Machine builders who put many small axes on one machine run out of cabinet space and cable ducts. They want a servo motor with its drive built in, which bolts to the machine like an ordinary motor. We sell it to them as a component for packaging, filling and handling machines that are hosed down. It is a premium product: reliability comes first, but cost still counts.

One hybrid cable brings the DC supply, 58 V control power, earth and Ethernet, and a second port feeds the next unit, with up to 24 A passing through. Both ports are M23. Four 24 V inputs arrive on an M12 socket. Each hybrid cable must be able to leave forward or to its own side. The fitter sets a three-digit address and reads five status lamps without taking the housing apart. The shaft's angle must be known at power-up. Safe torque off comes over the network. The shaft seal must be renewable from outside, and a failed drive must come off without disturbing the motor's bearings. No brake is needed.

We make small motors and their electronics. Our largest stamping press is 25 t, and final assembly is by hand.

| Item | Target or limit |
|---|---|
| Torque | 1.58 N m continuous, 4.39 N m peak |
| Speed, rated output | 8,000 rpm, 810 W |
| Supply | 680 V DC |
| Cooling | still air at 40 °C, no fan |
| Mounting | IEC 60072 FF75: four M5 on a 75 mm circle, pilot 60 j6 × 2.5 |
| Shaft end | 11 k6 × 23 mm, key 4 × 4 |
| Radial load, middle of shaft end | 280 N at 1,000 rpm, 140 N at 8,000 rpm |
| Length behind mounting face | 275 mm at most |
| Width, cables forward | 90 mm at most |
| Height with connectors | 135 mm at most |
| Mass | 4 kg at most |
| Protection | IP66, all ports connected or capped |
| Volume | 3,000 a year |

# The design

**Where the drive goes**

Three things set the frame: the 75 mm bolt circle, the 135 mm height and the hose. Angled M23 connectors stand about 42 mm above whatever they sit on. If I put the drive on top of a 70 mm motor, 135 − 42 − 70 leaves 23 mm for it, walls included. That is one layer of board. I need about three boards of 92 × 56 mm, 15,500 mm² in all, which in a 70 mm width is 220 mm long. It would hang far behind a motor of about 125 mm and sit on the hot stator. So the drive goes behind the motor, on the same axis.

The length then divides into a cover of 5.5, a drive shell of 93, a transition of 42.5, a motor body of 99 and a flange of 9: 249 mm. One housing for motor and drive would save a joint, but changing the drive would then open the motor. I keep two clamped stacks. Four M3 × 115 tie screws hold transition, body and flange together; four M3 × 100 corner screws hold the drive to the transition. At 2 kN each, the tie screws give 8,000 × 0.15 × 0.03 = 36 N m of friction against 4.39 N m of peak torque.

**A 57 mm stator between the mounting bolts**

The M5 bolts go in from behind the flange, so the body needs a notch in each corner for washer and key. The notch keeps 5.2 mm round the bolt's axis and comes within 32.2 mm of the shaft's axis. With 3.7 mm of wall, that leaves a stator of 57 mm. A round body would clear the bolts too, but has no metal for the tie screws. The body is 6063 extrusion, 69.5 mm square: notches, side grooves and screw holes come with the section, and only the bore, keyway, pin holes and ends are machined.

Twelve slots and ten poles give short end turns, with one coil of 46 turns on each tooth. At 8,000 rpm the flux turns at 8,000/60 × 5 = 667 Hz, and that settles the steel. I estimate about 94 W of iron loss in 0.5 mm sheet and 46 W in M270-35A at 0.35 mm, so I take 140 sheets of the thinner one. Each has about 650 mm of cut edge: 650 × 0.35 × 450 MPa × 1.2 is 123 kN, half of what the press gives.

A coil holds 13.1 g of copper, which is 5.9 m of 0.56 mm wire and 0.415 Ω; four in series make 1.66 Ω a phase, or 2.25 Ω at 110 °C. At 4.81 A amplitude the copper loses 1.5 × 4.81² × 2.25 = 78 W. I expect 1.6 to 1.7 N m from that current. The peak of 18.9 A would give over 6 N m without saturation, so saturation may take about 30% before 4.39 N m is lost. Back-EMF should peak below 400 V between lines, well under the bus.

The stack is shrunk in by 0.08 mm. Aluminium outgrows steel by 11 × 10⁻⁶ per kelvin, so the grip is gone after 0.08/(57 × 11 × 10⁻⁶) = 128 K of warming. A tab on each sheet therefore sits in a keyway in the body.

The magnets are glued to two steel hubs and wound with aramid. At full speed each 4 g magnet pulls with 0.004 × 0.0125 × 838² = 35 N. Ten of them load the 0.24 mm band to about 9 MPa, against over 1,000 MPa for aramid in epoxy.

**Shaft and bearings**

The load acts 25 mm in front of the front bearing's middle, and the bearings are 79.5 mm apart. With 280 N the front one carries 280 × 104.5/79.5 = 368 N and the rear one 88 N. I use a 6202 in front and a 6000 behind. At 8,000 rpm the front bearing sees 184 N, or about 240 N equivalent with the 60 N spring preload: (7,650/240)³ × 10⁶/(8,000 × 60) is roughly 67,000 h. The front bearing is held both ways, so the shaft end stays put. The rear one floats against a wave spring, since housing and shaft differ by about 0.07 mm over 80 K.

The shaft is 42CrMo4. Where the 11 mm end begins, 280 N × 11.5 mm gives a nominal 25 MPa; a notch factor of 4 at the sharp corner makes it 100 MPa, against a fatigue strength of about 400 MPa. The 15 mm bearing seat runs on to the mounting face and ends in a square shoulder. A pulley stops there, and the seal's face lies 1 mm behind it.

**Boards that have to lose heat without a fan**

Boards set across the axis would need plugs between layers and would hide each other's connectors. I stand three lengthwise, so every plug that is joined after potting faces the shell's open end. The middle board carries the 680 V bridge, one outer board the control, the other the network switch and the 58 V converters. A moulded bracket holds their rear edges and a comb on the shell's floor their fronts.

A heat sink would need a flat, insulated path to a wall from a board that stands between two others. I fill the shell with soft silicone of 1 W/(m K) instead. It also holds the parts against vibration. The price is a long path: from the back of the power board to the nearer side wall there are 25 mm of potting, 0.025/(0.092 × 0.056) = 4.9 K/W, with the network board in between. It also means that a failed drive is changed whole.

The shell is an extrusion as well. Its top wall is 7.75 mm thick, so that the connectors' M2.5 holes stay blind. Flange, bearing shield, transition and cover are A380 die castings, machined only at seats, joints and holes; whether their dies pay at 3,000 a year is still to be costed. Bracket, comb, coil formers, windows and caps are moulded.

**Water, leads and the way in**

Each housing joint has a 1.5 mm O-ring squeezed to 1.15 mm. Water could also creep along a tie screw's hole, so each shank has a small O-ring at the motor joint. Three screw caps cover the address switches, and five light pipes lead to windows on a bevel of the cover.

Each elbow is a harness of its own. The bus loops through the power board and control power through the network board, and each earth lead has its own screw on the shell. The phase leads run most of the way round the encoder, which gives the slack to draw the drive back and unplug it.

The motor is built from the flange backwards: front bearing, rotor, wound body, shield, transition, tie screws, and then the bought encoder. The drive is built on its cover, slid into the shell, tested, potted through the open end and fitted with its elbows. Then the two are plugged together and closed. The shaft seal, from the front, and the key go in last.

**Check against the brief**

- Continuous torque, 810 W and still air at 40 °C: to be tested. At rated speed I estimate 34 W in copper and 46 W in iron, before friction. The motor's outside of about 0.045 m² sheds 0.045 × 12 × 60 = 32 W at 60 K above the air. The rest must go through the flange, so the buyer must confirm a mounting plate that takes it, or the body needs fins. The bridge's temperature is the other doubt: its loss must be worked out, as every 10 W adds 49 K across the potting.
- Peak torque: to be calculated from the magnetic field, then tested, for saturation.
- 8,000 rpm on 680 V: voltage and band have margin on paper; to be tested.
- Mounting and shaft end: met, to the standard's sizes: 75 mm circle, pilot 60 × 2.5, end 11 × 23, key 4 × 4.
- Radial load: met, 368 N on the front bearing at 280 N, of 3,750 N static, and about 67,000 h of fatigue life at 140 N and full speed. The grease's life, likely shorter, is not worked out yet.
- Length: met, 249 of 275 mm. Width: met, 79.5 of 90 mm. Height: met, about 122 of 135 mm, over the output elbow's sleeve.
- Mass: met, 3.51 of 4 kg.
- IP66: to be tested, with every port connected or capped. The seal's lip runs at 6.3 m/s, which asks for a shaft of about 55 HRC; hardening isn't in the model yet.
- Cable directions: met, forward and to each side. An input cable turned straight back would meet a plug on the M12 socket.
- Ports and the 24 A loop: connectors and bus plugs are rated 30 A; their derating in the heat must be checked, and the board's warming is to be tested.
- Four inputs, address, lamps and angle at power-up: met, by the switch board, caps, windows and an absolute encoder.
- Safe torque off: two channels, one on the gate drivers' supply and one on their enable input; still to be assessed.
- Seal from outside, drive off without touching the bearings: met.
- Press: met, about 12.5 of 25 t. Volume: the processes suit 3,000 a year, if the castings' dies pay. Cost: not costed.

design.py (build123d, millimetres) builds the pieces and their assembly, and ends with product, the parts list, where each made piece names the folder of its shop programs. Its other words: bodies: what moves as one, the first standing still; joins: how the copies of a body hold; joints: a tree, each at 0 in the pose drawn; after: joints that move first; holds_by: the pair that keeps a setting, or hand, or load; stops: copies that meet at the end of a range; cables: drawn only; order: each copy with the way it comes from, and how far; show: about six seconds of the product at work; stands: false if it is held, hung or bolted down; mounted: what a wall, door or bench holds; comes_out: pulls right out; carries: the load of its use; yearly: how many are made in a year; spec: the ratings, loads, sizes and flows of such a product; drives: what moves each axis; tools: tool points with their payload. Part 1 of 3:

FILE: design.py
"""Servo motor with built-in drive: 400 V class, 75 mm bolt circle, two magnet stacks."""
import functools
import math

from build123d import *


# Pieces on the motor's axis are built along their own Z, with X across and Y up.
# Stations along the axis, from the rear face
SHELL_AT = 5.5
TRANSITION_AT = 98.5
BODY_AT = 141
FLANGE_AT = 240
FACE_AT = 249
TIP_AT = 272

DRAFT = 1.5  # die castings, outside
CORE_DRAFT = 3.2  # die castings, inside
STOCK = 0.5  # on cast faces that are machined
LEAD = 0.5  # lead-in chamfers
CLEAR_M3 = 3.4
CLEAR_M25 = 2.9
EXTRUDED_M3 = 3.6  # screw holes that come with an extrusion
TAP_RUN = 0.8  # thread beyond a screw's tip
LONG_TAP_RUN = 1.5  # the same for the drive housing's long corner screws
DRILL_RUN = {2.5: 0.8, 3: 1, 4: 2}  # drilled hole beyond a thread
CORE = {2.5: 2.05, 3: 2.5, 4: 3.3, 6: 5.25}  # tap drills
PITCH = {2.5: 0.45, 3: 0.5, 4: 0.7, 6: 0.75}
CORD = 1.5  # O-ring cord of the housing joints
CORD_GROOVE_W = 2
CORD_GROOVE_DEEP = 1.15

# Drive housing
BOX = 79.5
AXIS_Z = BOX / 2
BOX_TOP_W = 75
BOX_CREASE = 24  # the side walls lean in above and below this
BOX_EDGE_R = 0.5
SHELL_L = TRANSITION_AT - SHELL_AT
ROOM = 35.5  # half width of the shell's bore
ROOM_TOP = 32
ROOM_CORNER = 61  # across plus up, on the bore's corner flats
ROOM_R = 2
SEAL_PATH = 37.4  # centre line of the shell's end seals
SEAL_CORNER = 63.7
SEAL_R = 5
CORNER_SCREWS = [(x, y) for x in (-33.5, 33.5) for y in (-35.5, 35.5)]
CORNER_SCREW_L = 100
CORNER_SEAT = 3.4
CORNER_BORE = 5.7
CORNER_THREAD = CORNER_SEAT + CORNER_SCREW_L - TRANSITION_AT + LONG_TAP_RUN
LIP_H = 2.5  # pilots of cover and transition
LIP_W = 2
LIP_PLAY = 0.2
EARTH_SCREWS = [(side * 16.3, -32) for side in (-1, 1)]  # one for each elbow, in the ends of two ribs on the shell's floor
EARTH_RIB_W = 6.5
EARTH_RIB_FROM = LIP_H + 0.5  # clear of the cover's pilot
EARTH_SCREW_L = 6
LUG_T = 0.8
LUG_BARREL = (5, 6, 14)  # diameter, and where it begins and ends above the screw
LOCK_WASHER = (3.2, 6, 0.4)

# Rear cover and its windows
COVER_WALL = 3
BEVEL_FROM = -22
BEVEL_DEEP = 3
BEVEL_HALF = 20.6
BEVEL_RUNOUT = 29
BEVEL_SLOPE = BEVEL_DEEP / (BOX / 2 + BEVEL_FROM)
WINDOW_PITCH = 8.15
WINDOW_W = 7.6
WINDOW_T = 1
WINDOW_YS = [WINDOW_PITCH * (k - 2) for k in range(5)]
PIPE_X = -28  # light pipes
PIPE_D = 3
LAMP_BOARD_AT = 8.5
LAMP_SEAL = (8, 41, 4)  # foam that keeps the potting out from between lamps and light pipes: wide, long, free thickness
LAMP_SEAL_HOLE = 3.8
LAMP_SEAL_R = 1
LAMP_POSTS = [(-20, -13), (-20, 13)]
BRACKET_AT = 13
BRACKET_POSTS = [(-8, -22), (-8, 14), (16.5, -22), (16.5, 14)]
POST_D = 6
SMALL_SCREW_L = 5
BRACKET_SCREW_L = 8

# Motor body
BODY = 69.5
BODY_L = FLANGE_AT - BODY_AT
NOTCH = 21.3  # leaves room for the 10 wide washer of an M5 mounting bolt
NOTCH_R = 5
GROOVE_AT = 9.5
GROOVE_W = 10
GROOVE_DEEP = 4.5
GROOVE_R = 3.5
TIE_SCREWS = [(x, y) for x in (-31, 31) for y in (-17.9, 17.9)]
TIE_SCREW_L = 115
SPIGOT_D = 58
SPIGOT_PLAY = 0.04
SPIGOT_L = 6.8
SPIGOT_GROOVE = 1.5  # from the joint face to the O-ring groove
STATOR_D = 57
SHIELD_D = 56
SHIELD_PRESS = 0.06
STATOR_KEYWAY = (3, 28.9)  # wide, and from the axis; it clocks the shield, and holds the stator when the hot body loses its grip
PIN_D = 2.5  # spring pins ISO 8752
DOWEL_AT = (-32, 0)  # one clocks each of the body's joints
DOWEL_L = 8
DOWEL_HOLE = (PIN_D + 0.1, DOWEL_L / 2 + 0.5)  # in flange and transition: diameter, depth

# Transition
TRANSITION_L = BODY_AT - TRANSITION_AT
TAPER_FROM = 11.5
TAPER_TO = 39.5
NOTCH_ENDS = 12
GROOVE_ENDS = 19.5
STEP = 22  # between the drive's chamber and the encoder's
TIE_SEAT = 32
TIE_SPOT = 5.8  # spot face under the head
TIE_SEAL = (3, 1)  # an O-ring on each shank, out of the clamped stack
TIE_GLAND = (4.6, 1.3)  # diameter, depth
TIE_THREAD = TRANSITION_AT + TIE_SEAT + TIE_SCREW_L - FLANGE_AT + TAP_RUN
CHAMBER_FLOOR = 39
PLATE_FROM, PLATE_TO = 43.5, 47  # the spigot's end wall
ENCODER_BORE = 38
RIM_BORE = 52
LEAD_R = 22.5  # where the phase leads run
LEAD_WINDOW = 4
LEAD_PLAY = 0.4  # round the grommet's nose in the transition
LEAD_D = 2
GROMMET = (1, 6, 3.5)  # its collar's thickness, and how far it reaches to the rear and the front

# Flange: IEC 60072 FF75, pilot 60 j6
FLANGE = 70
FLANGE_R = 4
FLANGE_T = FACE_AT - FLANGE_AT
BOLT_CIRCLE = 75
BOLT_HOLE = 5.8
PILOT_D = 60
PILOT_H = 2.5
RECESS = 1  # of the seal and the face round it behind the shaft's shoulder, so that a pulley's hub runs clear
FLANGE_WALL = 4.5
FLANGE_FLOOR = FLANGE_T - RECESS - FLANGE_WALL
HUB_L = 13
FLANGE_STOCK = 0.25

# Bearings (bore, outside, width, inner ring's outside) and seal
FRONT_BEARING = (15, 35, 11, 21.4)
REAR_BEARING = (10, 26, 8, 15.1)
FRONT_BEARING_AT = 230
REAR_BEARING_AT = 152
FRONT_BEARING_END = FRONT_BEARING_AT + FRONT_BEARING[2]
BORE_RING = (37, 1.5)  # DIN 472 35: groove and thickness
SHAFT_RING = (14.3, 1)  # DIN 471 15: groove and thickness
RING_PLAY = 0.1
LIP_SEAL = (25, 5)  # DIN 3760 AS 15 x 25 x 5
LIP_SEAL_AT = FACE_AT - RECESS - LIP_SEAL[1]
SHOULDER_BORE = 30
WEB_BORE = 23  # the shaft's circlip passes it, spread over the bearing seat
WEB_T = 1
SPRING_H = 1.5
SPRING_T = 0.4

# Bearing shield
SHIELD_AT = BODY_AT + SPIGOT_L + 0.2  # clear of the spigot, so that the joint face alone seats
SHIELD_T = 3
SHIELD_RIM_D = 57.8
SHIELD_SKIRT = 8
SHIELD_HUB_L = 12
SHIELD_FLOOR = REAR_BEARING_AT - SPRING_H - SHIELD_AT
SHIELD_HOLE = 17
REAR_SEAT_D = REAR_BEARING[1] + 0.02  # the ring floats
SHIELD_PIN = (4, 28.7, 5.5)  # it runs in the body's keyway: length, its end from the axis, and from the rear face

# Stator: 12 slots, one needle-wound coil of 46 turns on each tooth
STACK_AT = 168
STACK_L = 50
LAMINATION_D = STATOR_D + 0.08  # shrunk in
LAMINATION_TAB = (2.8, 28.8)  # wide, and from the axis
LAMINATION_T = 0.35
STACK_FILL = 0.98  # the rest is the varnish that insulates and bonds the sheets
LAMINATIONS = round(STACK_FILL * STACK_L / LAMINATION_T)
LAMINATION_PITCH = (STACK_L - LAMINATION_T) / (LAMINATIONS - 1)
TEETH = 12
STATOR_BORE = 29.5
TOOTH_W = 3.8
SLOT_FROM, SLOT_TO = 16, 25.5
SLOT_MOUTH = 2.2
SLOT_R = 0.3
TIP_R = 15.6
NEEDLE_LANE = 1.7  # between the two coils of a slot; each keeps 22.7 mm2 for its 11.3 of copper
PEG_R = 27
PEG_D = 1.1
PEG_HOLE = 1.3
LINER_T = 0.25
WEDGE = (16.02, 3, 0.2)  # where it shuts the slot, its width and its thickness
FORMER_D = 55.6
FORMER_T = 3  # the liners stand as far out of the stack: the creepage from wire to iron
FORMER_H = 7.5
CHEEK = (1.1, 5.5)  # thick, high
COIL_END = (19.5, 2.6)  # each coil's wire ends, along and beside its tooth
COIL_END_HOLE = 1
PHASE_ANGLES = (-105, -90, -75)
SENSOR_D = 1.6
SENSOR_HOLE = 2.2
SENSOR_AT = (24, -135)  # between the heads of two phases: radius, angle
SENSOR_LEAD = (1.2, -120)  # diameter, and its angle in the grommet
RING_BOARD_D = 54
RING_BOARD_BORE = 34
BOARD_T = 1.6
RING_BOARD_AT = STACK_AT - FORMER_H - BOARD_T
BOARD_SKIN = 0.06  # outer copper and solder mask
SOLDER_JOINT = (2.3, 0.6)  # across, and how far it stands on each side of the board
RESIN_COVER = 1.5  # over the coil board
RESIN_BORE = 32  # clear of the shield's hub
RESIN_H = FORMER_H + BOARD_T + RESIN_COVER

# Rotor: 10 poles in two stacks
POLES = 10
HUB_BORE = 14
HUB_D = 22
MAGNET_D = 28
MAGNET_ARC = 33
BAND_D = 28.5
MAGNET_STACK = STACK_L / 2

# Shaft: IEC 60072 end 11 k6 x 23, DIN 6885 key 4 x 4, M4 end hole
SHAFT_AT = 136
SHAFT_END_D = 11
STUB_D = 8  # encoder seat
K5 = 0.006
SHAFT_STEPS = [  # diameter, and the station where it ends
    (STUB_D - 0.01, REAR_BEARING_AT - 2),
    (REAR_BEARING[0] + K5, REAR_BEARING_AT + REAR_BEARING[2]),
    (13.5, STACK_AT),
    (HUB_BORE + 0.025, STACK_AT + STACK_L),
    (19, FRONT_BEARING_AT),
    (FRONT_BEARING[0] + K5, FACE_AT),  # its square shoulder stops a pulley's hub, level with the mounting face
    (SHAFT_END_D + K5, TIP_AT)]
SHAFT_ENDS = [0, *[end - SHAFT_AT for _, end in SHAFT_STEPS]]
KEY = (16, 4)
KEY_AT = 260.5
KEYWAY = (16.2, 3.97)  # P9
KEYWAY_DEEP = 2.5
END_THREAD = 10
STUB_THREAD = 8

# Encoder
ENCODER_D = 35
ENCODER_AT = 127
ENCODER_HUB_WALL = 3
ENCODER_SCREW_L = 10
TETHER_R = 21.5
TETHER_T = 0.3
TETHER_W = 3  # of its ring, whose four quarters bend
TETHER_FOOT = 6
TETHER_GAP = 1.5  # free travel toward the shield, and toward the encoder's can
TETHER_SLOT = 8  # lets the feet and a driver pass the transition's end wall
TETHER_SCREW_L = 6

# Fittings on the top face
ELBOW_X = 83
ELBOW_Y = 16.3
ELBOW_BASE = 26.5  # M23 hybrid receptacle
ELBOW_HOLES = 21
ELBOW_EAR = 2.3
ELBOW_BASE_H = 11.5
ELBOW_PORT = 19
ELBOW_SCREW_L = 6
COLUMN_R = 14.3
BARREL_R = 13.8
BARREL_Z = 29
BARREL_L = 27
ELBOW_H = 41
NOSE_L = 50
SLEEVE_L = 58
SLEEVE_R = 14.4
GRIP = (18, 0.8, 100)  # the recessed panel on each side of the sleeve: long, deep, degrees
INSERT_D = 18
INSERT_AT = 30
SOCKET_AT = (16.8, -5.5)  # M12 x 1, A-coded
SOCKET_BASE = 20
SOCKET_HOLES = 14
SOCKET_BASE_H = 3.5
SOCKET_H = 16
SOCKET_PORT = 10
PORT_CHAMFER = 0.3
SOCKET_SCREW_L = 8
CAP_Y = -15.2
CAP_XS = [35.2 + 10.7 * k for k in range(3)]
CAP_D = 9.6
CAP_H = 2.6
CAP_SLOT = (6, 1, 1.2)
CAP_THREAD = 6  # M6 x 0.75
CAP_STEM = BOX / 2 - ROOM_TOP
CAP_SEAT = (8.4, 0.8)  # recess for the O-ring: diameter, depth
CAP_NECK = (4.9, 3)  # room for the threading tool, where a mould would run the thread up to the head

# The three long boards stand upright, with their parts toward -y; X runs forward from the bracket, Y up.
# Boards, bracket and plugs
BRACKET_T = 2
BOARDS_AT = BRACKET_AT + BRACKET_T
BOARD_FOOT = -33  # below the axis
BOARD_H = 56
BOARD_L = 92
BOARD_YS = CONTROL_Y, POWER_Y, NETWORK_Y = -23.2, 8.8, 25.8  # their undersides
GUIDE_YS = (6, 47)  # where the bracket holds them
GUIDE = (1.5, 8, 6)
GUIDE_PLAY = 0.15
IO_GUIDE = (-14.5, 4)  # the switch board's ribs, between the ways in of its two plugs: middle, width
LEDGE_YS = (-23.5, 8, 24)
FLOW_HOLES = [(-8, -4), (16.5, -4)]  # let the potting down through the bracket, and the air up
FLOW_HOLE_D = 10
COMB_X = 62  # a comb on the shell's floor holds the boards' front parts; it sits in a notch of each
COMB_T = 3
COMB_NOTCH = 2
COMB_TEETH = 3.5  # above the boards' lower edges
COMB_PLAY = 0.1
IO_BOARD = (46.5, -29, -1)  # length, and from y to y; it lies on the control board's edge
BARRIER = 8  # between copper on the bus side and on the low-voltage side
IO_Z = BOARD_FOOT + BOARD_H
LAMP_BOARD = [(14, -21), (32, -21), (32, 24), (26.5, 29.5), (14, 29.5)]
LAMP_WIRES = (22, 26.8)
LAMP_PADS = [(LAMP_WIRES[0] + 1.6 * (k - 1.5), LAMP_WIRES[1]) for k in range(4)]
STACKER_AT = (5, 28)
HEADER_AT = (36, 53.5)
PLUG_H = 4.3
PLUG_L = 7.2
PLUG_ROW = 41
LINK_LIFT = 7  # the network board's link plug stands clear of the Ethernet transformers' cable side
PLUGS = {  # board, poles, the mouth's X and Y, and the turn from a mouth toward +Y; those that are plugged after potting face the open end
    "link on control": ("control", 10, 51, PLUG_ROW, 0),
    "encoder": ("control", 4, BOARD_L + 1, 48, -90),
    "link on network": ("network", 10, 46, PLUG_ROW + LINK_LIFT, 0),
    "port 1": ("network", 4, BOARD_L + 1, 50, -90),
    "port 2": ("network", 4, BOARD_L + 1, 39, -90),
    "control power in": ("network", 2, BOARD_L + 2, 28, -90),
    "control power out": ("network", 2, BOARD_L + 2, 17, -90),
    "lamps": ("io", 4, 6, -LAMP_WIRES[0], 90),
    "inputs": ("io", 6, 6.5, -7.5, 90)}
SUPPLY_PLUG = (7, 9, 5)  # wide, long, high
SUPPLY_PITCH = 3
POWER_PITCH = 7.5
POWER_PINS = [(BOARD_L - 5, 7 + POWER_PITCH * k) for k in range(7)]
PHASE_PINS, BUS_OUT_PINS, BUS_IN_PINS = POWER_PINS[:3], POWER_PINS[3:5], POWER_PINS[5:]  # minus, then plus
BUS_PIN_HOLE = 1.8
POWER_PLUG = (-2.5, 8, 8)  # behind and before its pins, and height
SHEET = (82, 48, 0.5)
SHEET_R = 3
POTTING_TO = TRANSITION_AT - 1.5  # only the boards' front ends, the plugs and their pins stand out of it
BAY = (72, 54, 24)  # kept free of potting under the elbows: from this station, so wide, and from this height above the axis
SWITCH_WELL = (5, 3)  # kept free over each address switch: diameter, and from this height above its board


def square(pitch, x=0, y=0):
    return [(x + i * pitch / 2, y + j * pitch / 2) for i in (-1, 1) for j in (-1, 1)]


def polar(r, angle):
    return r * math.cos(math.radians(angle)), r * math.sin(math.radians(angle))


def turned(point, angle):
    v = Vector(*point).rotate(Axis.Z, angle)
    return v.X, v.Y


def lean(height, angle=DRAFT):
    return height * math.tan(math.radians(angle))


BOLTS = [polar(BOLT_CIRCLE / 2, 45 + 90 * k) for k in range(4)]
PHASE_PADS = [polar(LEAD_R, a) for a in PHASE_ANGLES]
SENSOR_WAY = polar(LEAD_R, SENSOR_LEAD[1])
TETHER_SCREWS = [(side * TETHER_R, 0) for side in (-1, 1)]
ELBOW_SCREWS = [p for side in (-1, 1) for p in square(ELBOW_HOLES, ELBOW_X, side * ELBOW_Y)]
SOCKET_SCREWS = square(SOCKET_HOLES, *SOCKET_AT)
ELBOW_THREAD = ELBOW_SCREW_L - ELBOW_EAR + TAP_RUN
SOCKET_THREAD = SOCKET_SCREW_L - SOCKET_BASE_H + TAP_RUN
BRACKET_THREAD = BRACKET_SCREW_L - BRACKET_T + TAP_RUN
LAMP_THREAD = SMALL_SCREW_L - BOARD_T + TAP_RUN
EARTH_THREAD = EARTH_SCREW_L - LUG_T - LOCK_WASHER[2] + TAP_RUN


# ---------------------------------------------------------------- sketches and features that pieces share

def outline(points, radius=0):
    """A polygon. A point's third number rounds that corner; radius rounds them all."""
    with BuildSketch() as sketch:
        Polygon(*[p[:2] for p in points], align=None)
        for x, y, r in (p for p in points if len(p) == 3):
            fillet(sketch.vertices().sort_by_distance((x, y))[0], r)
        if radius:
            fillet(sketch.vertices(), radius)
    return sketch.sketch


def four_ways(quarter):
    """The corners of a doubly symmetric outline, from those of its first quarter."""
    half = [*quarter, *[(-x, y) for x, y in reversed(quarter)]]
    return [*half, *[(-x, -y) for x, y in half]]


def box_corners(grow=0):
    return four_ways([(BOX / 2 + grow, BOX_CREASE), (BOX_TOP_W / 2 + grow, BOX / 2 + grow)])


def octagon(side, top, corner):
    half = [(side, corner - side), (corner - top, top), (top - corner, top), (-side, corner - side)]
    return [*half, (-side, side - corner), (side - corner, -side), (corner - side, -side), (side, side - corner)]


def room_corners(inset=0):
    return octagon(ROOM - inset, ROOM_TOP - inset, ROOM_CORNER - inset * math.sqrt(2))


def seal_corners(grow=0):
    return octagon(SEAL_PATH + grow, SEAL_PATH + grow, SEAL_CORNER + grow * math.sqrt(2))


def spin(points, mode=Mode.ADD):
    """Revolves a profile of (radius, height) about Z, in the piece being built."""
    revolve(Plane.XZ * outline(points), Axis.Z, mode=mode)


def ring(bore, outside, z0, z1, mode=Mode.ADD):
    spin([(bore / 2, z0), (outside / 2, z0), (outside / 2, z1), (bore / 2, z1)], mode)


def tapped(planes, d, depth):
    """Blind tapped holes against each plane's normal: the thread, the drilled run and the drill's point."""
    r, end = CORE[d] / 2, depth + DRILL_RUN[d]
    with BuildPart(mode=Mode.PRIVATE) as hole:
        spin([(0, 0), (0, -end - 0.6 * r), (r, -end), (r, -depth), (d / 2, -depth), (d / 2, 0)])
    add([plane * hole.part for plane in planes], mode=Mode.SUBTRACT)


def blind(planes, d, depth):
    """Plain drilled holes against each plane's normal, with the drill's point."""
    with BuildPart(mode=Mode.PRIVATE) as hole:
        spin([(0, 0), (0, -depth - 0.3 * d), (d / 2, -depth), (d / 2, 0)])
    add([plane * hole.part for plane in planes], mode=Mode.SUBTRACT)


def block(x0, x1, y0, y1, z0, z1, mode=Mode.SUBTRACT):
    with Locations((x0, y0, z0)):
        Box(x1 - x0, y1 - y0, z1 - z0, align=Align.MIN, mode=mode)


def facing(points, z, way=1):
    return [Plane((x, y, z), z_dir=(0, 0, way)) for x, y in points]


def through(points, d):
    """Plain holes along Z, through the piece being built."""
    with Locations(*points):
        Cylinder(d / 2, 400, mode=Mode.SUBTRACT)


def spigot_groove(z, way):
    """The O-ring groove of a motor spigot that stands on height z."""
    a, b = sorted((z + way * SPIGOT_GROOVE, z + way * (SPIGOT_GROOVE + CORD_GROOVE_W)))
    ring(SPIGOT_D - 2 * CORD_GROOVE_DEEP, SPIGOT_D + 2, a, b, Mode.SUBTRACT)


def notch_section(x=NOTCH, y=NOTCH, radius=NOTCH_R):
    with BuildSketch() as sketch:
        with Locations((x, y)):
            RectangleRounded(40, 40, radius, align=Align.MIN)
    return sketch.sketch


def groove_section(floor=BODY / 2 - GROOVE_DEEP, width=GROOVE_W, radius=GROOVE_R):
    with BuildSketch() as sketch:
        with Locations((floor, GROOVE_AT)):
            RectangleRounded(20, width, radius, align=(Align.MIN, Align.CENTER))
    return sketch.sketch


def in_each_quarter(shape):
    other = shape.mirror(Plane.YZ)
    return [shape, other, shape.mirror(Plane.XZ), other.mirror(Plane.XZ)]


def body_section():
    """The motor body's extruded outline, with its four tie screw holes."""
    with BuildSketch() as sketch:
        Rectangle(BODY, BODY)
        add(in_each_quarter(notch_section()) + in_each_quarter(groove_section()), mode=Mode.SUBTRACT)
        fillet([v for v in sketch.vertices() if max(abs(v.X), abs(v.Y)) > BODY / 2 - 0.01], BOX_EDGE_R)
        with Locations(*TIE_SCREWS):
            Circle(EXTRUDED_M3 / 2, mode=Mode.SUBTRACT)
    return sketch.sketch


def earth_ribs(grow=0):
    """The two ribs on the shell's floor, round about their screws."""
    with BuildSketch() as sketch:
        with Locations(*[(x, y - 5) for x, y in EARTH_SCREWS]):
            SlotCenterToCenter(10, EARTH_RIB_W + 2 * grow, rotation=90)
    return sketch.sketch


def room_section():
    """The shell's bore."""
    with BuildSketch() as sketch:
        add(outline(room_corners(), ROOM_R))
        add(earth_ribs(), mode=Mode.SUBTRACT)
        fillet([v for v in sketch.vertices() if v.Y < 0.01 - ROOM and abs(v.X) < EARTH_SCREWS[1][0] + EARTH_RIB_W], BOX_EDGE_R)
    return sketch.sketch


def shell_section():
    """The drive shell's extruded section."""
    with BuildSketch() as sketch:
        add(outline(box_corners(), BOX_EDGE_R))
        add(room_section(), mode=Mode.SUBTRACT)
        with Locations(*CORNER_SCREWS):
            Circle(EXTRUDED_M3 / 2, mode=Mode.SUBTRACT)
    return sketch.sketch


def top_face(x, y):
    """The plane of the shell's top face over the product's x and y."""
    return Plane((y, BOX / 2, x - SHELL_AT), z_dir=(0, 1, 0))


# ---------------------------------------------------------------- housing

def flange_casting():
    rear, front, tip = -FLANGE_STOCK, FLANGE_T + FLANGE_STOCK, -HUB_L - STOCK
    floor, seat, spigot = FLANGE_FLOOR, FRONT_BEARING_END - FLANGE_AT - STOCK, -SPIGOT_L - STOCK
    face, web = FLANGE_T - RECESS, LIP_SEAL_AT - FLANGE_AT - WEB_T - STOCK
    with BuildPart() as casting:
        with BuildSketch(Plane.XY.offset(rear)):
            RectangleRounded(FLANGE, FLANGE, FLANGE_R)
        extrude(amount=front - rear, taper=DRAFT)
        through([(0, 0)], SPIGOT_D)
        spin([(17.2, tip), (20.5, tip), (21.3, floor, 1.5), (25.2, floor, 1), (25.9, spigot), (29.3, spigot), (29.5, rear, 0.5), (32, rear), (32, front),
              (30.5, front, 0.5), (30.3, front + PILOT_H), (26.8, front + PILOT_H), (26.4, face, 1), (12.2, face), (11.9, floor, 0.5), (10.5, floor),
              (10.7, web), (14.4, web, 0.5), (14.6, seat), (16.5, seat, 0.5)])
        with Locations(*[(x, y, rear) for x, y in BOLTS]):  # cored, and drilled to size
            Cone(BOLT_HOLE / 2 - 0.8, BOLT_HOLE / 2 - 0.3, front - rear, align=(Align.CENTER, Align.CENTER, Align.MIN), mode=Mode.SUBTRACT)
    return casting.part


def flange_bore():
    """Bearing seat, shoulder, web and seal seat, from the rear."""
    r, seat, seal, face = FRONT_BEARING[1] / 2, FRONT_BEARING_END - FLANGE_AT, LIP_SEAL_AT - FLANGE_AT, FLANGE_T - RECESS
    return [(r + LEAD, -HUB_L), (r, LEAD - HUB_L), (r, seat), (SHOULDER_BORE / 2, seat), (SHOULDER_BORE / 2, seal - WEB_T),
            (WEB_BORE / 2, seal - WEB_T), (WEB_BORE / 2, seal), (LIP_SEAL[0] / 2, seal), (LIP_SEAL[0] / 2, face - LEAD),
            (LIP_SEAL[0] / 2 + LEAD, face)]


def spigot_profile(z, way):
    """A turned motor spigot that stands on height z: its lead-in and its side."""
    r = (SPIGOT_D - SPIGOT_PLAY) / 2
    return [(r - LEAD, z + way * SPIGOT_L), (r, z + way * (SPIGOT_L - 2 * LEAD)), (r, z)]


def make_flange():
    casting, top, cut = flange_casting(), FLANGE_T + PILOT_H, Mode.SUBTRACT
    with BuildPart() as flange:
        add(casting)
        spin([(23, -SPIGOT_L), *spigot_profile(0, -1), (60, 0), (60, -20), (0, -20), (0, -HUB_L), (23, -HUB_L)], cut)
        spin([(0, top), (PILOT_D / 2 - LEAD, top), (PILOT_D / 2, top - LEAD), (PILOT_D / 2, FLANGE_T), (60, FLANGE_T), (60, 20), (0, 20)], cut)
        spin([(0, -HUB_L), *flange_bore(), (0, FLANGE_T - RECESS)], cut)
        spigot_groove(0, -1)
        groove = FRONT_BEARING_AT - FLANGE_AT
        ring(30, BORE_RING[0], groove - BORE_RING[1] - RING_PLAY, groove, cut)
        through(BOLTS, BOLT_HOLE)
        tapped(facing(TIE_SCREWS, 0, -1), 3, TIE_THREAD)
        blind(facing([DOWEL_AT], 0, -1), *DOWEL_HOLE)
    return flange.part


def body_bore():
    """From the front: the flange's seat, the stator's, the shield's, and the transition's."""
    r, stack, rim = SPIGOT_D / 2, STACK_AT - BODY_AT, SHIELD_AT + SHIELD_T - BODY_AT
    front = BODY_L - SPIGOT_L - 1
    return [(r + LEAD, BODY_L), (r, BODY_L - 2 * LEAD), (r, front), (STATOR_D / 2, front - 2 * LEAD), (STATOR_D / 2, stack),
            (SHIELD_D / 2, stack), (SHIELD_D / 2, rim), (r, rim), (r, 2 * LEAD), (r + LEAD, 0)]


def make_motor_body():
    section = body_section()
    with BuildPart() as body:
        extrude(section, BODY_L, dir=(0, 0, 1))
        spin([(0, BODY_L), *body_bore(), (0, 0)], Mode.SUBTRACT)
        with BuildSketch():
            Rectangle(STATOR_KEYWAY[1], STATOR_KEYWAY[0], align=(Align.MIN, Align.CENTER))
        extrude(amount=BODY_L, mode=Mode.SUBTRACT)
        blind(facing([DOWEL_AT], 0, -1) + facing([DOWEL_AT], BODY_L), PIN_D, DOWEL_L / 2)
    return body.part


def shield_casting():
    rear, skirt, tip = -STOCK, SHIELD_SKIRT + STOCK, SHIELD_HUB_L + STOCK
    with BuildPart() as casting:
        spin([(8.2, rear), (29.5, rear), (29.35, SHIELD_T + STOCK), (28.6, SHIELD_T + STOCK), (28.4, skirt), (25.6, skirt), (25.2, SHIELD_T),
              (15.7, SHIELD_T), (15.2, tip), (12.7, tip), (12.1, SHIELD_FLOOR + STOCK), (8, SHIELD_FLOOR + STOCK)])
        fillet([e for e in casting.edges().filter_by(GeomType.CIRCLE) if abs(e.arc_center.Z - SHIELD_T) < 0.01], 1)
        with BuildSketch(Plane.XY.offset(SHIELD_T - 1)):
            with GridLocations(2 * TETHER_R + 2, 1, 2, 1):
                SlotOverall(POST_D + 2, POST_D)
        extrude(amount=4, taper=CORE_DRAFT)
        with BuildSketch(Plane.XY.offset(rear)):
            add(lead_window())
        extrude(amount=SHIELD_T + 2, taper=-CORE_DRAFT, mode=Mode.SUBTRACT)
    return casting.part


def lead_window(wide=LEAD_WINDOW):
    """The curved slot that the three phase leads and the winding sensor's lead pass."""
    with BuildSketch() as sketch:
        SlotArc(Edge.make_three_point_arc(SENSOR_WAY, *PHASE_PADS[1:]), wide)
    return sketch.sketch


def make_grommet():
    """Lines the lead windows of shield and transition; its collar lies between them, on the shield's rear face at Z = 0."""
    collar, rear, front = GROMMET
    with BuildPart() as grommet:
        extrude(lead_window(LEAD_WINDOW + 1.6), collar, dir=(0, 0, -1))
        extrude(lead_window(LEAD_WINDOW + 0.2), front, dir=(0, 0, 1), taper=0.5)
        extrude(lead_window(), rear, dir=(0, 0, -1), taper=0.5)
        through(PHASE_PADS, LEAD_D + 0.05)
        through([SENSOR_WAY], SENSOR_LEAD[0] + 0.1)
    return grommet.part


def shield_outside():
    """Its long lead-in lets the pin enter the keyway before the seat grips."""
    r = (SHIELD_D + SHIELD_PRESS) / 2
    return [(r - LEAD, SHIELD_SKIRT), (r, SHIELD_SKIRT - 3 * LEAD), (r, SHIELD_T), (SHIELD_RIM_D / 2, SHIELD_T), (SHIELD_RIM_D / 2, 0)]


def shield_bore():
    r = REAR_SEAT_D / 2
    return [(r + LEAD, SHIELD_HUB_L), (r, SHIELD_HUB_L - LEAD), (r, SHIELD_FLOOR), (SHIELD_HOLE / 2, SHIELD_FLOOR), (SHIELD_HOLE / 2, 0)]


def make_shield():
    casting = shield_casting()
    with BuildPart() as shield:
        add(casting)
        spin([(0, 0), (0, -2), (35, -2), (35, 20), (0, 20), (0, SHIELD_HUB_L), (20, SHIELD_HUB_L), (20, SHIELD_SKIRT), *shield_outside()], Mode.SUBTRACT)
        spin([(0, SHIELD_HUB_L), *shield_bore(), (0, 0)], Mode.SUBTRACT)
        through(TETHER_SCREWS, 2.5)
        blind([Plane((SHIELD_PIN[1], 0, SHIELD_PIN[2]), z_dir=(1, 0, 0))], PIN_D, SHIELD_PIN[0])
    return shield.part


def taper_section(z):
    """The transition's outline at a height in its taper, before notches and grooves."""
    t = (z - TAPER_FROM) / (TAPER_TO - TAPER_FROM)
    f = 0.5 * t + 0.5 * t * t * (3 - 2 * t)
    small = BODY / 2 + lean(TRANSITION_L - TAPER_TO)
    ends = four_ways([(small, NOTCH), (small - 0.1, small)])
    corners = [(a + (c - a) * f, b + (d - b) * f) for (a, b), (c, d) in zip(box_corners(-lean(TAPER_FROM)), ends)]
    return Pos(0, 0, z) * outline(corners)


def run_out(section, end):
    """A notch or groove of the motor body, carried on through the transition until it fades at height end."""
    with BuildPart() as cutter:
        loft([Pos(0, 0, TAPER_TO + (end - TAPER_TO) * k / 6) * section(k / 6, 0) for k in range(7)])
        loft([Pos(0, 0, TAPER_TO) * section(0, 0), Pos(0, 0, TRANSITION_L + 2) * section(0, 1)])
    return in_each_quarter(cutter.part)


def fading_notch(t, front):
    start = NOTCH + lean(TRANSITION_L + 1 - TAPER_TO) * (1 - front)
    return notch_section(start + 1.5 * t + 11.5 * t ** 3, start + 10.5 * t + 4.5 * t ** 4, NOTCH_R + 5 * t)


def fading_groove(t, front):
    f, slack = 0.5 * t + 0.5 * t ** 3, lean(TRANSITION_L + 1 - TAPER_TO, 2) * (1 - front)
    return groove_section(BODY / 2 - GROOVE_DEEP + slack + 8.2 * f, GROOVE_W - 2 * slack - 1.5 * t, GROOVE_R)


@functools.cache
def transition_casting():
    front, tip, cut = TRANSITION_L + STOCK, TRANSITION_L + SPIGOT_L + STOCK, Mode.SUBTRACT
    notches, grooves = run_out(fading_notch, NOTCH_ENDS), run_out(fading_groove, GROOVE_ENDS)
    rear_room = [(-1, [(35.7, 26.3), (31.1, 31.1), (26.3, 35.7)]), (TAPER_FROM, [(35.1, 25.9), (30.6, 30.6), (25.9, 35.1)]),
                 (STEP, [(34.3, 24), (24, 25), (20.5, 33.6)])]
    front_room = [(STEP - 1, [(28, 13), (27.8, 22.3), (18.6, 24), (17.9, 32.6)]), (CHAMBER_FLOOR, [(27, 12), (26.6, 18), (17.8, 20), (17, 31)])]
    with BuildPart() as casting:
        loft([Pos(0, 0, -STOCK) * outline(box_corners()), taper_section(TAPER_FROM)])
        loft([taper_section(TAPER_FROM + (TAPER_TO - TAPER_FROM) * k / 6) for k in range(7)])
        loft([taper_section(TAPER_TO), Pos(0, 0, front) * outline(four_ways([(BODY / 2, NOTCH), (BODY / 2 - 0.1, BODY / 2)]))])
        add(notches + grooves, mode=cut)
        spin([(0, TAPER_TO), (30.5, TAPER_TO), (30.5, front), (29.7, front, 0.5), (29.4, tip), (RIM_BORE / 2 + 0.2, tip), (RIM_BORE / 2, PLATE_TO, 0.8), (0, PLATE_TO)])
        for rows in (rear_room, front_room):
            loft([Pos(0, 0, z) * outline(four_ways(quarter), 1.5) for z, quarter in rows], ruled=True, mode=cut)
        with BuildSketch(Plane.XY.offset(-LIP_H)):  # a rib in each corner, whose end enters the shell
            with PolarLocations(ROOM_CORNER / math.sqrt(2) - 0.5, 4, 45):
                RectangleRounded(4, 2.2, 0.6)
        extrude(amount=LIP_H + STEP - 4, taper=-DRAFT)
        with BuildSketch(Plane.XY.offset(-LIP_H)):  # and one on the floor, which meets the shell's thick top wall if the drive is upside down
            with Locations((0, 1.1 - ROOM)):
                RectangleRounded(2.2, 2.8, 0.6)
        extrude(amount=LIP_H + STEP + 4.5, taper=-DRAFT)
        with BuildSketch(Plane.XY.offset(TIE_SEAT - STOCK)):  # wells of the tie screws
            with Locations(*[(x - math.copysign(2, x), y) for x, y in TIE_SCREWS]):
                SlotCenterToCenter(4, TIE_SPOT + 0.2)
        extrude(amount=STEP - 2 - TIE_SEAT + STOCK, taper=-2, mode=cut)
        spin([(0, CHAMBER_FLOOR - 1), (25.6, CHAMBER_FLOOR - 1), (25.2, PLATE_FROM, 0.5), (ENCODER_BORE / 2, PLATE_FROM),
              (ENCODER_BORE / 2 + 0.3, tip), (0, tip)], cut)
        extrude(Pos(0, 0, PLATE_FROM) * lead_window(LEAD_WINDOW + 2 * LEAD_PLAY), PLATE_TO - PLATE_FROM + 1, dir=(0, 0, 1), taper=-CORE_DRAFT, mode=cut)
        with BuildSketch(Plane.XY.offset(PLATE_FROM)):
            with PolarLocations(ENCODER_BORE / 2, 1, (SENSOR_LEAD[1] + PHASE_ANGLES[-1]) / 2):  # open to the bore, so that the leads are laid in from the side
                Rectangle(6, 17)
            SlotOverall(2 * (TETHER_R + LEAD_PLAY) + TETHER_FOOT, TETHER_SLOT)
        extrude(amount=PLATE_TO - PLATE_FROM + 1, taper=-CORE_DRAFT, mode=cut)
    return casting.part


def make_transition():
    casting, cut = transition_casting(), Mode.SUBTRACT
    with BuildPart() as transition:
        add(casting)
        spin([(20, TRANSITION_L + SPIGOT_L), *spigot_profile(TRANSITION_L, 1), (60, TRANSITION_L), (60, 60), (20, 60)], cut)
        spigot_groove(TRANSITION_L, 1)
        seal_face(0, -1)
        for d, z in ((CLEAR_M3, TIE_SEAT), (TIE_GLAND[0], TRANSITION_L - TIE_GLAND[1])):
            with Locations(*[(x, y, z) for x, y in TIE_SCREWS]):
                Cylinder(d / 2, TRANSITION_L, align=(Align.CENTER, Align.CENTER, Align.MIN), mode=cut)
        with Locations(*[(x, y, TIE_SEAT) for x, y in TIE_SCREWS]):
            Cylinder(TIE_SPOT / 2, 2 * STOCK, align=(Align.CENTER, Align.CENTER, Align.MAX), mode=cut)
        tapped(facing(CORNER_SCREWS, 0, -1), 3, CORNER_THREAD)
        blind(facing([DOWEL_AT], TRANSITION_L), *DOWEL_HOLE)
    return transition.part


def seal_face(z, way):
    """Mills the face that seals on the shell, and with it the outside of the pilot that enters the shell."""
    land = outline(box_corners(2)) - outline(room_corners(LIP_PLAY), ROOM_R)
    extrude(Pos(0, 0, z) * land, 5, dir=(0, 0, way), mode=Mode.SUBTRACT)


def make_shell():
    section, cut = shell_section(), Mode.SUBTRACT
    half = CORD_GROOVE_W / 2
    groove = outline(seal_corners(half), SEAL_R + half) - outline(seal_corners(-half), SEAL_R - half)
    with BuildPart() as shell:
        extrude(section, SHELL_L, dir=(0, 0, 1))
        for z, way in ((0, 1), (SHELL_L, -1)):
            extrude(Pos(0, 0, z) * groove, CORD_GROOVE_DEEP, dir=(0, 0, way), mode=cut)
        for x, y in EARTH_SCREWS:
            block(x - EARTH_RIB_W, x + EARTH_RIB_W, -ROOM, y + EARTH_RIB_W, 0, EARTH_RIB_FROM)
        tapped(facing(EARTH_SCREWS, SHELL_L), 3, EARTH_THREAD)
        wall = BOX / 2 - ROOM_TOP + 3
        with Locations(*[top_face(ELBOW_X, side * ELBOW_Y) for side in (-1, 1)]):
            CounterSinkHole(ELBOW_PORT / 2, ELBOW_PORT / 2 + PORT_CHAMFER, wall, 90)
        with Locations(top_face(*SOCKET_AT)):
            CounterSinkHole(SOCKET_PORT / 2, SOCKET_PORT / 2 + PORT_CHAMFER, wall, 90)
        with Locations(*[top_face(x, CAP_Y) for x in CAP_XS]):
            CounterBoreHole(CAP_THREAD / 2, CAP_SEAT[0] / 2, CAP_SEAT[1], wall)
        tapped([top_face(*p) for p in ELBOW_SCREWS], 2.5, ELBOW_THREAD)
        tapped([top_face(*p) for p in SOCKET_SCREWS], 2.5, SOCKET_THREAD)
    return shell.part


def bevel_depth(x):
    return (BEVEL_FROM - x) * BEVEL_SLOPE


def cover_casting():
    face, cut = SHELL_AT + STOCK, Mode.SUBTRACT
    far = -BOX / 2 - 2
    flare = (BEVEL_RUNOUT - BEVEL_HALF) / BEVEL_DEEP
    with BuildPart() as casting:
        extrude(Pos(0, 0, face) * outline(box_corners(), BOX_EDGE_R), face, dir=(0, 0, -1), taper=DRAFT + 0.6)
        extrude(Pos(0, 0, face) * outline(room_corners(LIP_PLAY - 0.4), ROOM_R), LIP_H - STOCK, dir=(0, 0, 1), taper=CORE_DRAFT)
        extrude(Pos(0, 0, face) * outline(room_corners(LIP_PLAY + LIP_W), ROOM_R), LIP_H, dir=(0, 0, 1), taper=-2 * CORE_DRAFT, mode=cut)
        with BuildSketch(Plane.XY.offset(face)):  # hollow, but for the strip behind the windows
            add(outline(room_corners(LIP_PLAY + LIP_W + 1), ROOM_R))
            with Locations((BEVEL_FROM + 6, 0)):
                Rectangle(40, 100, align=(Align.MAX, Align.CENTER), mode=cut)
        extrude(amount=COVER_WALL - face, taper=2 * CORE_DRAFT, mode=cut)
        for posts, foot, top in ((BRACKET_POSTS, COVER_WALL, BRACKET_AT), (LAMP_POSTS, face, LAMP_BOARD_AT)):
            with BuildSketch(Plane.XY.offset(top)):
                with Locations(*posts):
                    Circle(POST_D / 2)
            extrude(amount=foot - top, taper=-CORE_DRAFT)
        fillet(casting.edges().filter_by_position(Axis.Z, COVER_WALL - 0.01, COVER_WALL + 0.01), 0.8)
        # the bevel, which runs out to both sides
        sections = []
        for x in (BEVEL_FROM, far):
            z = bevel_depth(x)
            wide = BEVEL_HALF + flare * (z + 1)
            sections.append(Plane.YZ.offset(x) * outline([(-wide, -1), (wide, -1), (BEVEL_HALF, z), (-BEVEL_HALF, z)]))
        loft(sections, mode=cut)
        add(window_plate(far, WINDOW_YS[-1] - WINDOW_YS[0] + WINDOW_W, 0.3, 1), mode=cut)
        with Locations(*[(PIPE_X, y, 0) for y in WINDOW_YS]):
            Cone(PIPE_D / 2 + 0.55, PIPE_D / 2 + 0.15, face, align=(Align.CENTER, Align.CENTER, Align.MIN), mode=cut)
        with Locations(*CORNER_SCREWS):
            Cone(CORNER_BORE / 2 + 0.2, CORNER_BORE / 2, CORNER_SEAT, align=(Align.CENTER, Align.CENTER, Align.MIN), mode=cut)
    return casting.part


def window_plate(edge, wide, play=0, above=0):
    """A window's plate on the bevel, out to x = edge."""
    x, half = BEVEL_FROM - 0.2 + play, wide / 2 + play / 2
    with BuildPart() as plate:
        with BuildSketch(Plane.XZ):
            Polygon((x, bevel_depth(x) - above), (x, bevel_depth(x) + WINDOW_T), (edge, bevel_depth(edge) + WINDOW_T),
                    (edge, bevel_depth(edge) - above), align=None)
        extrude(amount=half, both=True)
    return plate.part


def make_cover():
    casting = cover_casting()
    with BuildPart() as cover:
        add(casting)
        seal_face(SHELL_AT, 1)
        through(CORNER_SCREWS, CLEAR_M3)
        tapped(facing(BRACKET_POSTS, BRACKET_AT), 3, BRACKET_THREAD)
        tapped(facing(LAMP_POSTS, LAMP_BOARD_AT), 2.5, LAMP_THREAD)
    return cover.part


def make_window():
    plate = window_plate(-BOX / 2 + 0.1, WINDOW_W)
    with BuildPart() as window:
        add(plate)
        with Locations((PIPE_X, 0, bevel_depth(PIPE_X) + WINDOW_T / 2)):
            Cone(PIPE_D / 2 + 0.1, PIPE_D / 2, SHELL_AT + STOCK - bevel_depth(PIPE_X) - WINDOW_T / 2, align=(Align.CENTER, Align.CENTER, Align.MIN))
    return window.part


def make_lamp_seal():
    with BuildPart() as seal:
        with BuildSketch():
            RectangleRounded(*LAMP_SEAL[:2], LAMP_SEAL_R)
            with Locations(*[(0, y) for y in WINDOW_YS]):
                Circle(LAMP_SEAL_HOLE / 2, mode=Mode.SUBTRACT)
        extrude(amount=LAMP_SEAL[2])
    return seal.part


def cap_blank():
    """As moulded, with stock on the stem."""
    r = CAP_THREAD / 2
    with BuildPart() as cap:
        spin([(0, -1), (1.2, -1), (1.3, -CAP_STEM), (r + 0.15, -CAP_STEM), (r + 0.25, 0), (CAP_D / 2, 0), (CAP_D / 2, CAP_H - 0.4), (CAP_D / 2 - 0.4, CAP_H), (0, CAP_H)])
        with BuildSketch(Plane.XY.offset(CAP_H)):
            SlotOverall(*CAP_SLOT[:2], rotation=90)
        extrude(amount=-CAP_SLOT[2], mode=Mode.SUBTRACT)
    return cap.part


CAP_STEM_SIDE = [(CAP_THREAD / 2 - LEAD, -CAP_STEM), (CAP_THREAD / 2, LEAD - CAP_STEM), (CAP_THREAD / 2, 0)]


def make_cap():
    blank = cap_blank()
    with BuildPart() as cap:
        add(blank)
        spin([*CAP_STEM_SIDE, (CAP_D, 0), (CAP_D, -CAP_STEM)], Mode.SUBTRACT)
        ring(CAP_NECK[0], CAP_D, -CAP_SEAT[1] - CAP_NECK[1], -CAP_SEAT[1], Mode.SUBTRACT)
    return cap.part


# ---------------------------------------------------------------- connectors (bought), on z = 0 with +X toward the shaft

def make_elbow_base():
    half, cut = ELBOW_BASE / 2, Mode.SUBTRACT
    with BuildPart() as base:
        with BuildSketch():
            RectangleRounded(ELBOW_BASE, ELBOW_BASE, 3)
        extrude(amount=ELBOW_BASE_H)
        spin([(half - 0.5, ELBOW_BASE_H), (20, ELBOW_BASE_H - 3.5), (20, ELBOW_BASE_H)], cut)
        with BuildSketch(Plane.XY.offset(ELBOW_EAR)):
            with Locations(*square(ELBOW_HOLES + 6)):
                RectangleRounded(12, 12, 2.8)
        extrude(amount=ELBOW_BASE_H, mode=cut)
        ring(0, 21, ELBOW_BASE_H, ELBOW_BASE_H + 4)  # swivel neck
        spin([(0, 0), (0, -3), (ELBOW_PORT / 2 - 0.6, -3), (ELBOW_PORT / 2 - 0.1, -2.5), (ELBOW_PORT / 2 - 0.1, 0)])  # pilot
        ring(0, 17, -3, 6, cut)
        ring(20.5, 24.5, 0, CORD_GROOVE_DEEP, cut)
        through(square(ELBOW_HOLES), CLEAR_M25)
    return base.part


def along_barrel(points, mode=Mode.ADD):
    """Revolves a profile of (distance, radius) about the elbow's barrel."""
    revolve(Plane.XZ * outline([(x, BARREL_Z + r) for x, r in points]), Axis((0, 0, BARREL_Z), (1, 0, 0)), mode=mode)

def elbow_housing():
    foot, cut = ELBOW_BASE_H, Mode.SUBTRACT
    with BuildPart() as housing:
        along_barrel([(-20, 0), (-20, BARREL_R), (BARREL_L - 2, BARREL_R + 0.3), (BARREL_L, BARREL_R - 1.6), (BARREL_L, 0)])
        with BuildSketch():
            Circle(COLUMN_R)
            Rectangle(2 * BARREL_L, 2 * BARREL_R - 0.2, align=(Align.MIN, Align.CENTER))
        extrude(amount=ELBOW_H, mode=Mode.INTERSECT)
        with BuildPart() as column:
            spin([(0, foot), (12.4, foot), (COLUMN_R - 1, foot + 1.5), (COLUMN_R, foot + 8), (COLUMN_R, BARREL_Z), (0, BARREL_Z)])
            Box(40, 2 * BARREL_R - 0.2, 100, mode=Mode.INTERSECT)
        for x, y in square(ELBOW_HOLES + 1)[:2]:  # flutes for the screwdriver
            with Locations((x, y, 0)):
                Cylinder(3.2, BARREL_Z + 3, align=(Align.CENTER, Align.CENTER, Align.MIN), mode=cut)
            with Locations((x, y, BARREL_Z + 3)):
                Sphere(3.2, mode=cut)
        with Locations((-10.3, 0, ELBOW_H)):
            Cone(1.4, 3, 1.2, align=(Align.CENTER, Align.CENTER, Align.MAX), mode=cut)
        with Locations(*[(12, side * (BARREL_R + 4.9), BARREL_Z) for side in (-1, 1)]):  # a scoop in each side of the barrel
            Cylinder(6, 16, mode=cut)
        ring(0, 21.1, foot, foot + 4.1, cut)
    return housing.part


def make_input_elbow():
    housing = elbow_housing()
    with BuildPart() as elbow:
        add(housing)
        along_barrel([(BARREL_L, 0), (BARREL_L, 11.5), (28.5, 11.5), (29, 12.6), (30.5, 12.6), (31, 11.3), (33, 11.3), (33.3, 12),
                      (35, 12), (35.5, 10.4), (NOSE_L - LEAD, 10.4), (NOSE_L, 9.9), (NOSE_L, 0)])
        with BuildSketch(Plane((33, 0, BARREL_Z), x_dir=(0, 1, 0), z_dir=(1, 0, 0))):  # flats on the collar
            with PolarLocations(12.3, 4, 45):
                Rectangle(2, 10)
        extrude(amount=2.5, mode=Mode.SUBTRACT)
        for k in range(3):  # lugs of the quarter-turn lock
            lug = Plane.XZ * outline([(35, BARREL_Z + 10), (46, BARREL_Z + 10), (46, BARREL_Z + 11.4), (35, BARREL_Z + 11.4)])
            barrel = Axis((0, 0, BARREL_Z), (1, 0, 0))
            revolve(lug.rotate(barrel, 120 * k - 30), barrel, 60)
        along_barrel([(INSERT_AT, 0), (INSERT_AT, INSERT_D / 2), (NOSE_L, INSERT_D / 2), (NOSE_L, 0)], Mode.SUBTRACT)
    return elbow.part


def make_output_elbow():
    housing = elbow_housing()
    with BuildPart() as elbow:
        add(housing)
        along_barrel([(BARREL_L, 0), (BARREL_L, 11.5), (29, 11.8), (30, 13.4), (31.5, SLEEVE_R), (SLEEVE_L - 1, SLEEVE_R), (SLEEVE_L, 13.6), (SLEEVE_L, 0)])
        with BuildSketch(Plane((SLEEVE_L, 0, BARREL_Z), x_dir=(0, 1, 0), z_dir=(1, 0, 0))):  # the coupling sleeve's flats
            with GridLocations(1, 2 * 15.2, 1, 2):
                Rectangle(20, 4)
        extrude(amount=INSERT_AT - SLEEVE_L, mode=Mode.SUBTRACT)
        long, deep, arc = GRIP
        with BuildSketch(Plane((SLEEVE_L, 0, BARREL_Z), x_dir=(0, 1, 0), z_dir=(1, 0, 0))):  # and its grips, with two ribs in each
            for start in (-arc / 2, 180 - arc / 2):
                Polygon((0, 0), polar(2 * SLEEVE_R, start), polar(2 * SLEEVE_R, start + arc), align=None)
                with PolarLocations(SLEEVE_R, 2, start + arc / 3, 2 * arc / 3):
                    Rectangle(4, 1.6, mode=Mode.SUBTRACT)
            Circle(SLEEVE_R - deep, mode=Mode.SUBTRACT)
        extrude(amount=-long, mode=Mode.SUBTRACT)
        along_barrel([(INSERT_AT, 0), (INSERT_AT, INSERT_D / 2), (40, INSERT_D / 2), (40, 11.6), (SLEEVE_L, 11.6), (SLEEVE_L, 0)], Mode.SUBTRACT)
    return elbow.part


def contacts():
    """Bus and earth, control power, and the two data pairs of a hybrid insert."""
    with BuildSketch() as sketch:
        with PolarLocations(5.6, 3, 40, 150):
            Circle(1)
        with Locations(polar(6, -10), polar(6, 190)):
            Circle(0.5)
        with Locations((0, -3)), PolarLocations(1.8, 4, 45):
            Circle(0.4)
    return sketch.sketch


def make_pin_insert():
    pins = contacts()
    with BuildPart() as insert:
        ring(0, INSERT_D, 0, 8)
        with Locations((0, -3, 12.5)):  # the data pairs' shield
            Cylinder(3.8, 9)
            Cylinder(3.2, 9, mode=Mode.SUBTRACT)
        extrude(Pos(0, 0, 8) * pins, 9, dir=(0, 0, 1))
    return insert.part


def make_socket_insert():
    holes = contacts()
    with BuildPart() as insert:
        spin([(0, 0), (INSERT_D / 2, 0), (INSERT_D / 2, 10), (8.7, 10), (8.7, 23.5), (8.2, 24), (0, 24)])
        extrude(Pos(0, 0, 24) * holes, 10, dir=(0, 0, -1), mode=Mode.SUBTRACT)
    return insert.part


def make_input_socket():
    cut = Mode.SUBTRACT
    with BuildPart() as socket:
        with BuildSketch() as plate:
            Rectangle(SOCKET_BASE, SOCKET_BASE)
            chamfer(plate.vertices(), 1.5)
        extrude(amount=SOCKET_BASE_H)
        spin([(0, -3), (SOCKET_PORT / 2 - 0.6, -3), (SOCKET_PORT / 2 - 0.1, -2.5), (SOCKET_PORT / 2 - 0.1, 0), (5.4, 0), (5.4, 4.6), (6, 5.2), (6, 13.6),
              (5.3, 14), (5.3, SOCKET_H - 0.3), (5, SOCKET_H), (4.15, SOCKET_H), (4.15, 7), (0, 7)])
        with Locations((0, 0, 10.5)):
            Cylinder(0.5, 7)
            with PolarLocations(2.5, 4, 45):
                Cylinder(0.5, 7)
        ring(11.5, 15.5, 0, CORD_GROOVE_DEEP, cut)
        through(square(SOCKET_HOLES), CLEAR_M25)
    return socket.part


# ---------------------------------------------------------------- rotor

def shaft_profile():
    """Each step with its lead-ins; a step of half a millimetre or less is one cone."""
    def lead_in(r, neighbour, z, way):
        if neighbour > r:
            return [(r, z)]
        if r - neighbour <= LEAD + 0.01:
            return [(r, z + 2 * LEAD * way)]
        edge = 0.3 if neighbour else LEAD
        return [(r - edge, z), (r, z + edge * way)][::way]
    radii = [0, *[d / 2 for d, _ in SHAFT_STEPS], 0]
    return [point for k in range(len(SHAFT_STEPS))
            for point in lead_in(radii[k + 1], radii[k], SHAFT_ENDS[k], 1) + lead_in(radii[k + 1], radii[k + 2], SHAFT_ENDS[k + 1], -1)]


def keyway():
    """The keyway's floor."""
    with BuildSketch(Plane((0, KEYWAY_DEEP - SHAFT_END_D / 2, KEY_AT - SHAFT_AT), x_dir=(0, 0, 1), z_dir=(0, -1, 0))) as floor:
        SlotOverall(*KEYWAY)
    return floor.sketch


def make_shaft():
    length = TIP_AT - SHAFT_AT
    with BuildPart() as shaft:
        spin([(0, 0), *shaft_profile(), (0, length)])
        groove = FRONT_BEARING_END - SHAFT_AT
        ring(SHAFT_RING[0], FRONT_BEARING[0] + 2, groove, groove + SHAFT_RING[1] + RING_PLAY, Mode.SUBTRACT)
        extrude(keyway(), KEY[1], mode=Mode.SUBTRACT)
        tapped(facing([(0, 0)], length), 4, END_THREAD)
        tapped(facing([(0, 0)], 0, -1), 3, STUB_THREAD)
    return shaft.part


def make_key():
    with BuildPart() as key:
        with BuildSketch():
            SlotOverall(*KEY)
        extrude(amount=KEY[1])
        chamfer(key.edges().group_by(Axis.Z)[0] + key.edges().group_by(Axis.Z)[-1], 0.2)
    return key.part


def hub_profile():
    a, b, top, edge = HUB_BORE / 2, HUB_D / 2, MAGNET_STACK, 0.3
    return [(a + LEAD, 0), (b - edge, 0), (b, edge), (b, top - edge), (b - edge, top), (a + LEAD, top), (a, top - LEAD), (a, LEAD)]


def make_rotor_hub():
    with BuildPart() as hub:
        spin(hub_profile())
    return hub.part


def make_magnet():
    with BuildPart() as magnet:
        section = Plane.XZ * outline([(HUB_D / 2 + 0.02, 0), (MAGNET_D / 2, 0), (MAGNET_D / 2, MAGNET_STACK - 0.2), (HUB_D / 2 + 0.02, MAGNET_STACK - 0.2)])
        revolve(section.rotate(Axis.Z, -MAGNET_ARC / 2), Axis.Z, MAGNET_ARC)
    return magnet.part


def make_rotor_band():
    with BuildPart() as band:
        ring(MAGNET_D + 0.02, BAND_D, 0, STACK_L)
    return band.part


# ---------------------------------------------------------------- stator

def slot_corners(inset=0):
    """One side of a slot that lies about X, from its mouth to its floor."""
    half = 180 / TEETH
    side = [turned((r, TOOTH_W / 2 + inset), -half) for r in (SLOT_FROM + inset, SLOT_TO - inset)]
    return [(TIP_R + inset, -SLOT_MOUTH / 2), *side, ((SLOT_TO - inset) / math.cos(math.radians(half)), 0)]


def both_sides(side):
    return [*side, *[(x, -y) for x, y in reversed(side) if y]]


def slot_outline():
    return both_sides([(STATOR_BORE / 2 - 1, -SLOT_MOUTH / 2), *slot_corners()])


SLOT_ANGLES = [360 / TEETH * (k + 0.5) for k in range(TEETH)]
PEGS = [polar(PEG_R, 90 * k) for k in range(4)]


def make_lamination():
    slot = outline(slot_outline(), SLOT_R)
    with BuildPart() as lamination:
        with BuildSketch():
            Circle(LAMINATION_D / 2)
            Rectangle(LAMINATION_TAB[1], LAMINATION_TAB[0], align=(Align.MIN, Align.CENTER))
            Circle(STATOR_BORE / 2, mode=Mode.SUBTRACT)
            add([Rot(0, 0, a) * slot for a in SLOT_ANGLES], mode=Mode.SUBTRACT)
            with Locations(*PEGS):
                Circle(PEG_HOLE / 2, mode=Mode.SUBTRACT)
        extrude(amount=LAMINATION_T)
    return lamination.part


LINER_L = STACK_L + 2 * FORMER_T


def make_slot_liner():
    outer, inner = both_sides(slot_corners(0.08)), both_sides(slot_corners(LINER_T))
    with BuildPart() as liner:
        extrude(outline(outer + inner[::-1]), LINER_L, dir=(0, 0, 1))
    return liner.part


def make_slot_wedge():
    """Pushed in after winding: its bar shuts the slot's mouth, and its fin parts the two coils."""
    at, wide, thick = WEDGE
    with BuildPart() as wedge:
        with BuildSketch():
            with Locations((at, 0)):
                Rectangle(thick, wide, align=(Align.MIN, Align.CENTER))
                Rectangle(slot_corners(LINER_T)[-1][0] - at - 0.05, thick, align=(Align.MIN, Align.CENTER))
        extrude(amount=LINER_L)
    return wedge.part


def make_coil_former():
    """It carries the teeth and the yoke on, round the liners' ends."""
    with BuildPart() as former:
        with BuildSketch():
            Circle(FORMER_D / 2)
            RegularPolygon(SLOT_TO, TEETH, major_radius=False, rotation=180 / TEETH, mode=Mode.SUBTRACT)
        extrude(amount=FORMER_H, taper=0.6)
        with BuildSketch():  # a bar on each tooth
            with PolarLocations((SLOT_FROM + SLOT_TO) / 2, TEETH):
                Rectangle(SLOT_TO - SLOT_FROM + 1, TOOTH_W)
        extrude(amount=FORMER_T, taper=0.6)
        with BuildSketch():  # and a cheek at its tip
            with PolarLocations(SLOT_FROM - CHEEK[0] / 2, TEETH):
                Rectangle(CHEEK[0], TOOTH_W)
        extrude(amount=CHEEK[1], taper=0.6)
        with BuildSketch():
            with Locations(*PEGS):
                Circle(PEG_D / 2)
        extrude(amount=-1.5, taper=1)
    return former.part


def make_coil():
    """About a tooth along X; Z = 0 is the stack's rear end."""
    core, half_slot = TOOTH_W + 2 * LINER_T + 0.02, math.radians(180 / TEETH)
    with BuildPart() as coil:
        for r in (SLOT_FROM + LINER_T + 0.02, SLOT_TO - LINER_T - 0.02):
            half = r * math.tan(half_slot) - NEEDLE_LANE / 2 / math.cos(half_slot)
            head = half - core / 2 + 0.2
            with BuildSketch(Plane.YZ.offset(r)):
                with Locations((0, STACK_L / 2)):
                    RectangleRounded(2 * half, LINER_L + 2 * head, half - 1.2)
        loft()
        with Locations((0, 0, STACK_L / 2)):
            Box(STATOR_D, core, LINER_L, mode=Mode.SUBTRACT)
        with BuildSketch(Plane.XY.offset(-FORMER_T - 0.5)):
            with Locations(COIL_END, (COIL_END[0], -COIL_END[1])):
                Circle(0.35)
        extrude(amount=FORMER_T - FORMER_H - BOARD_T)
    return coil.part
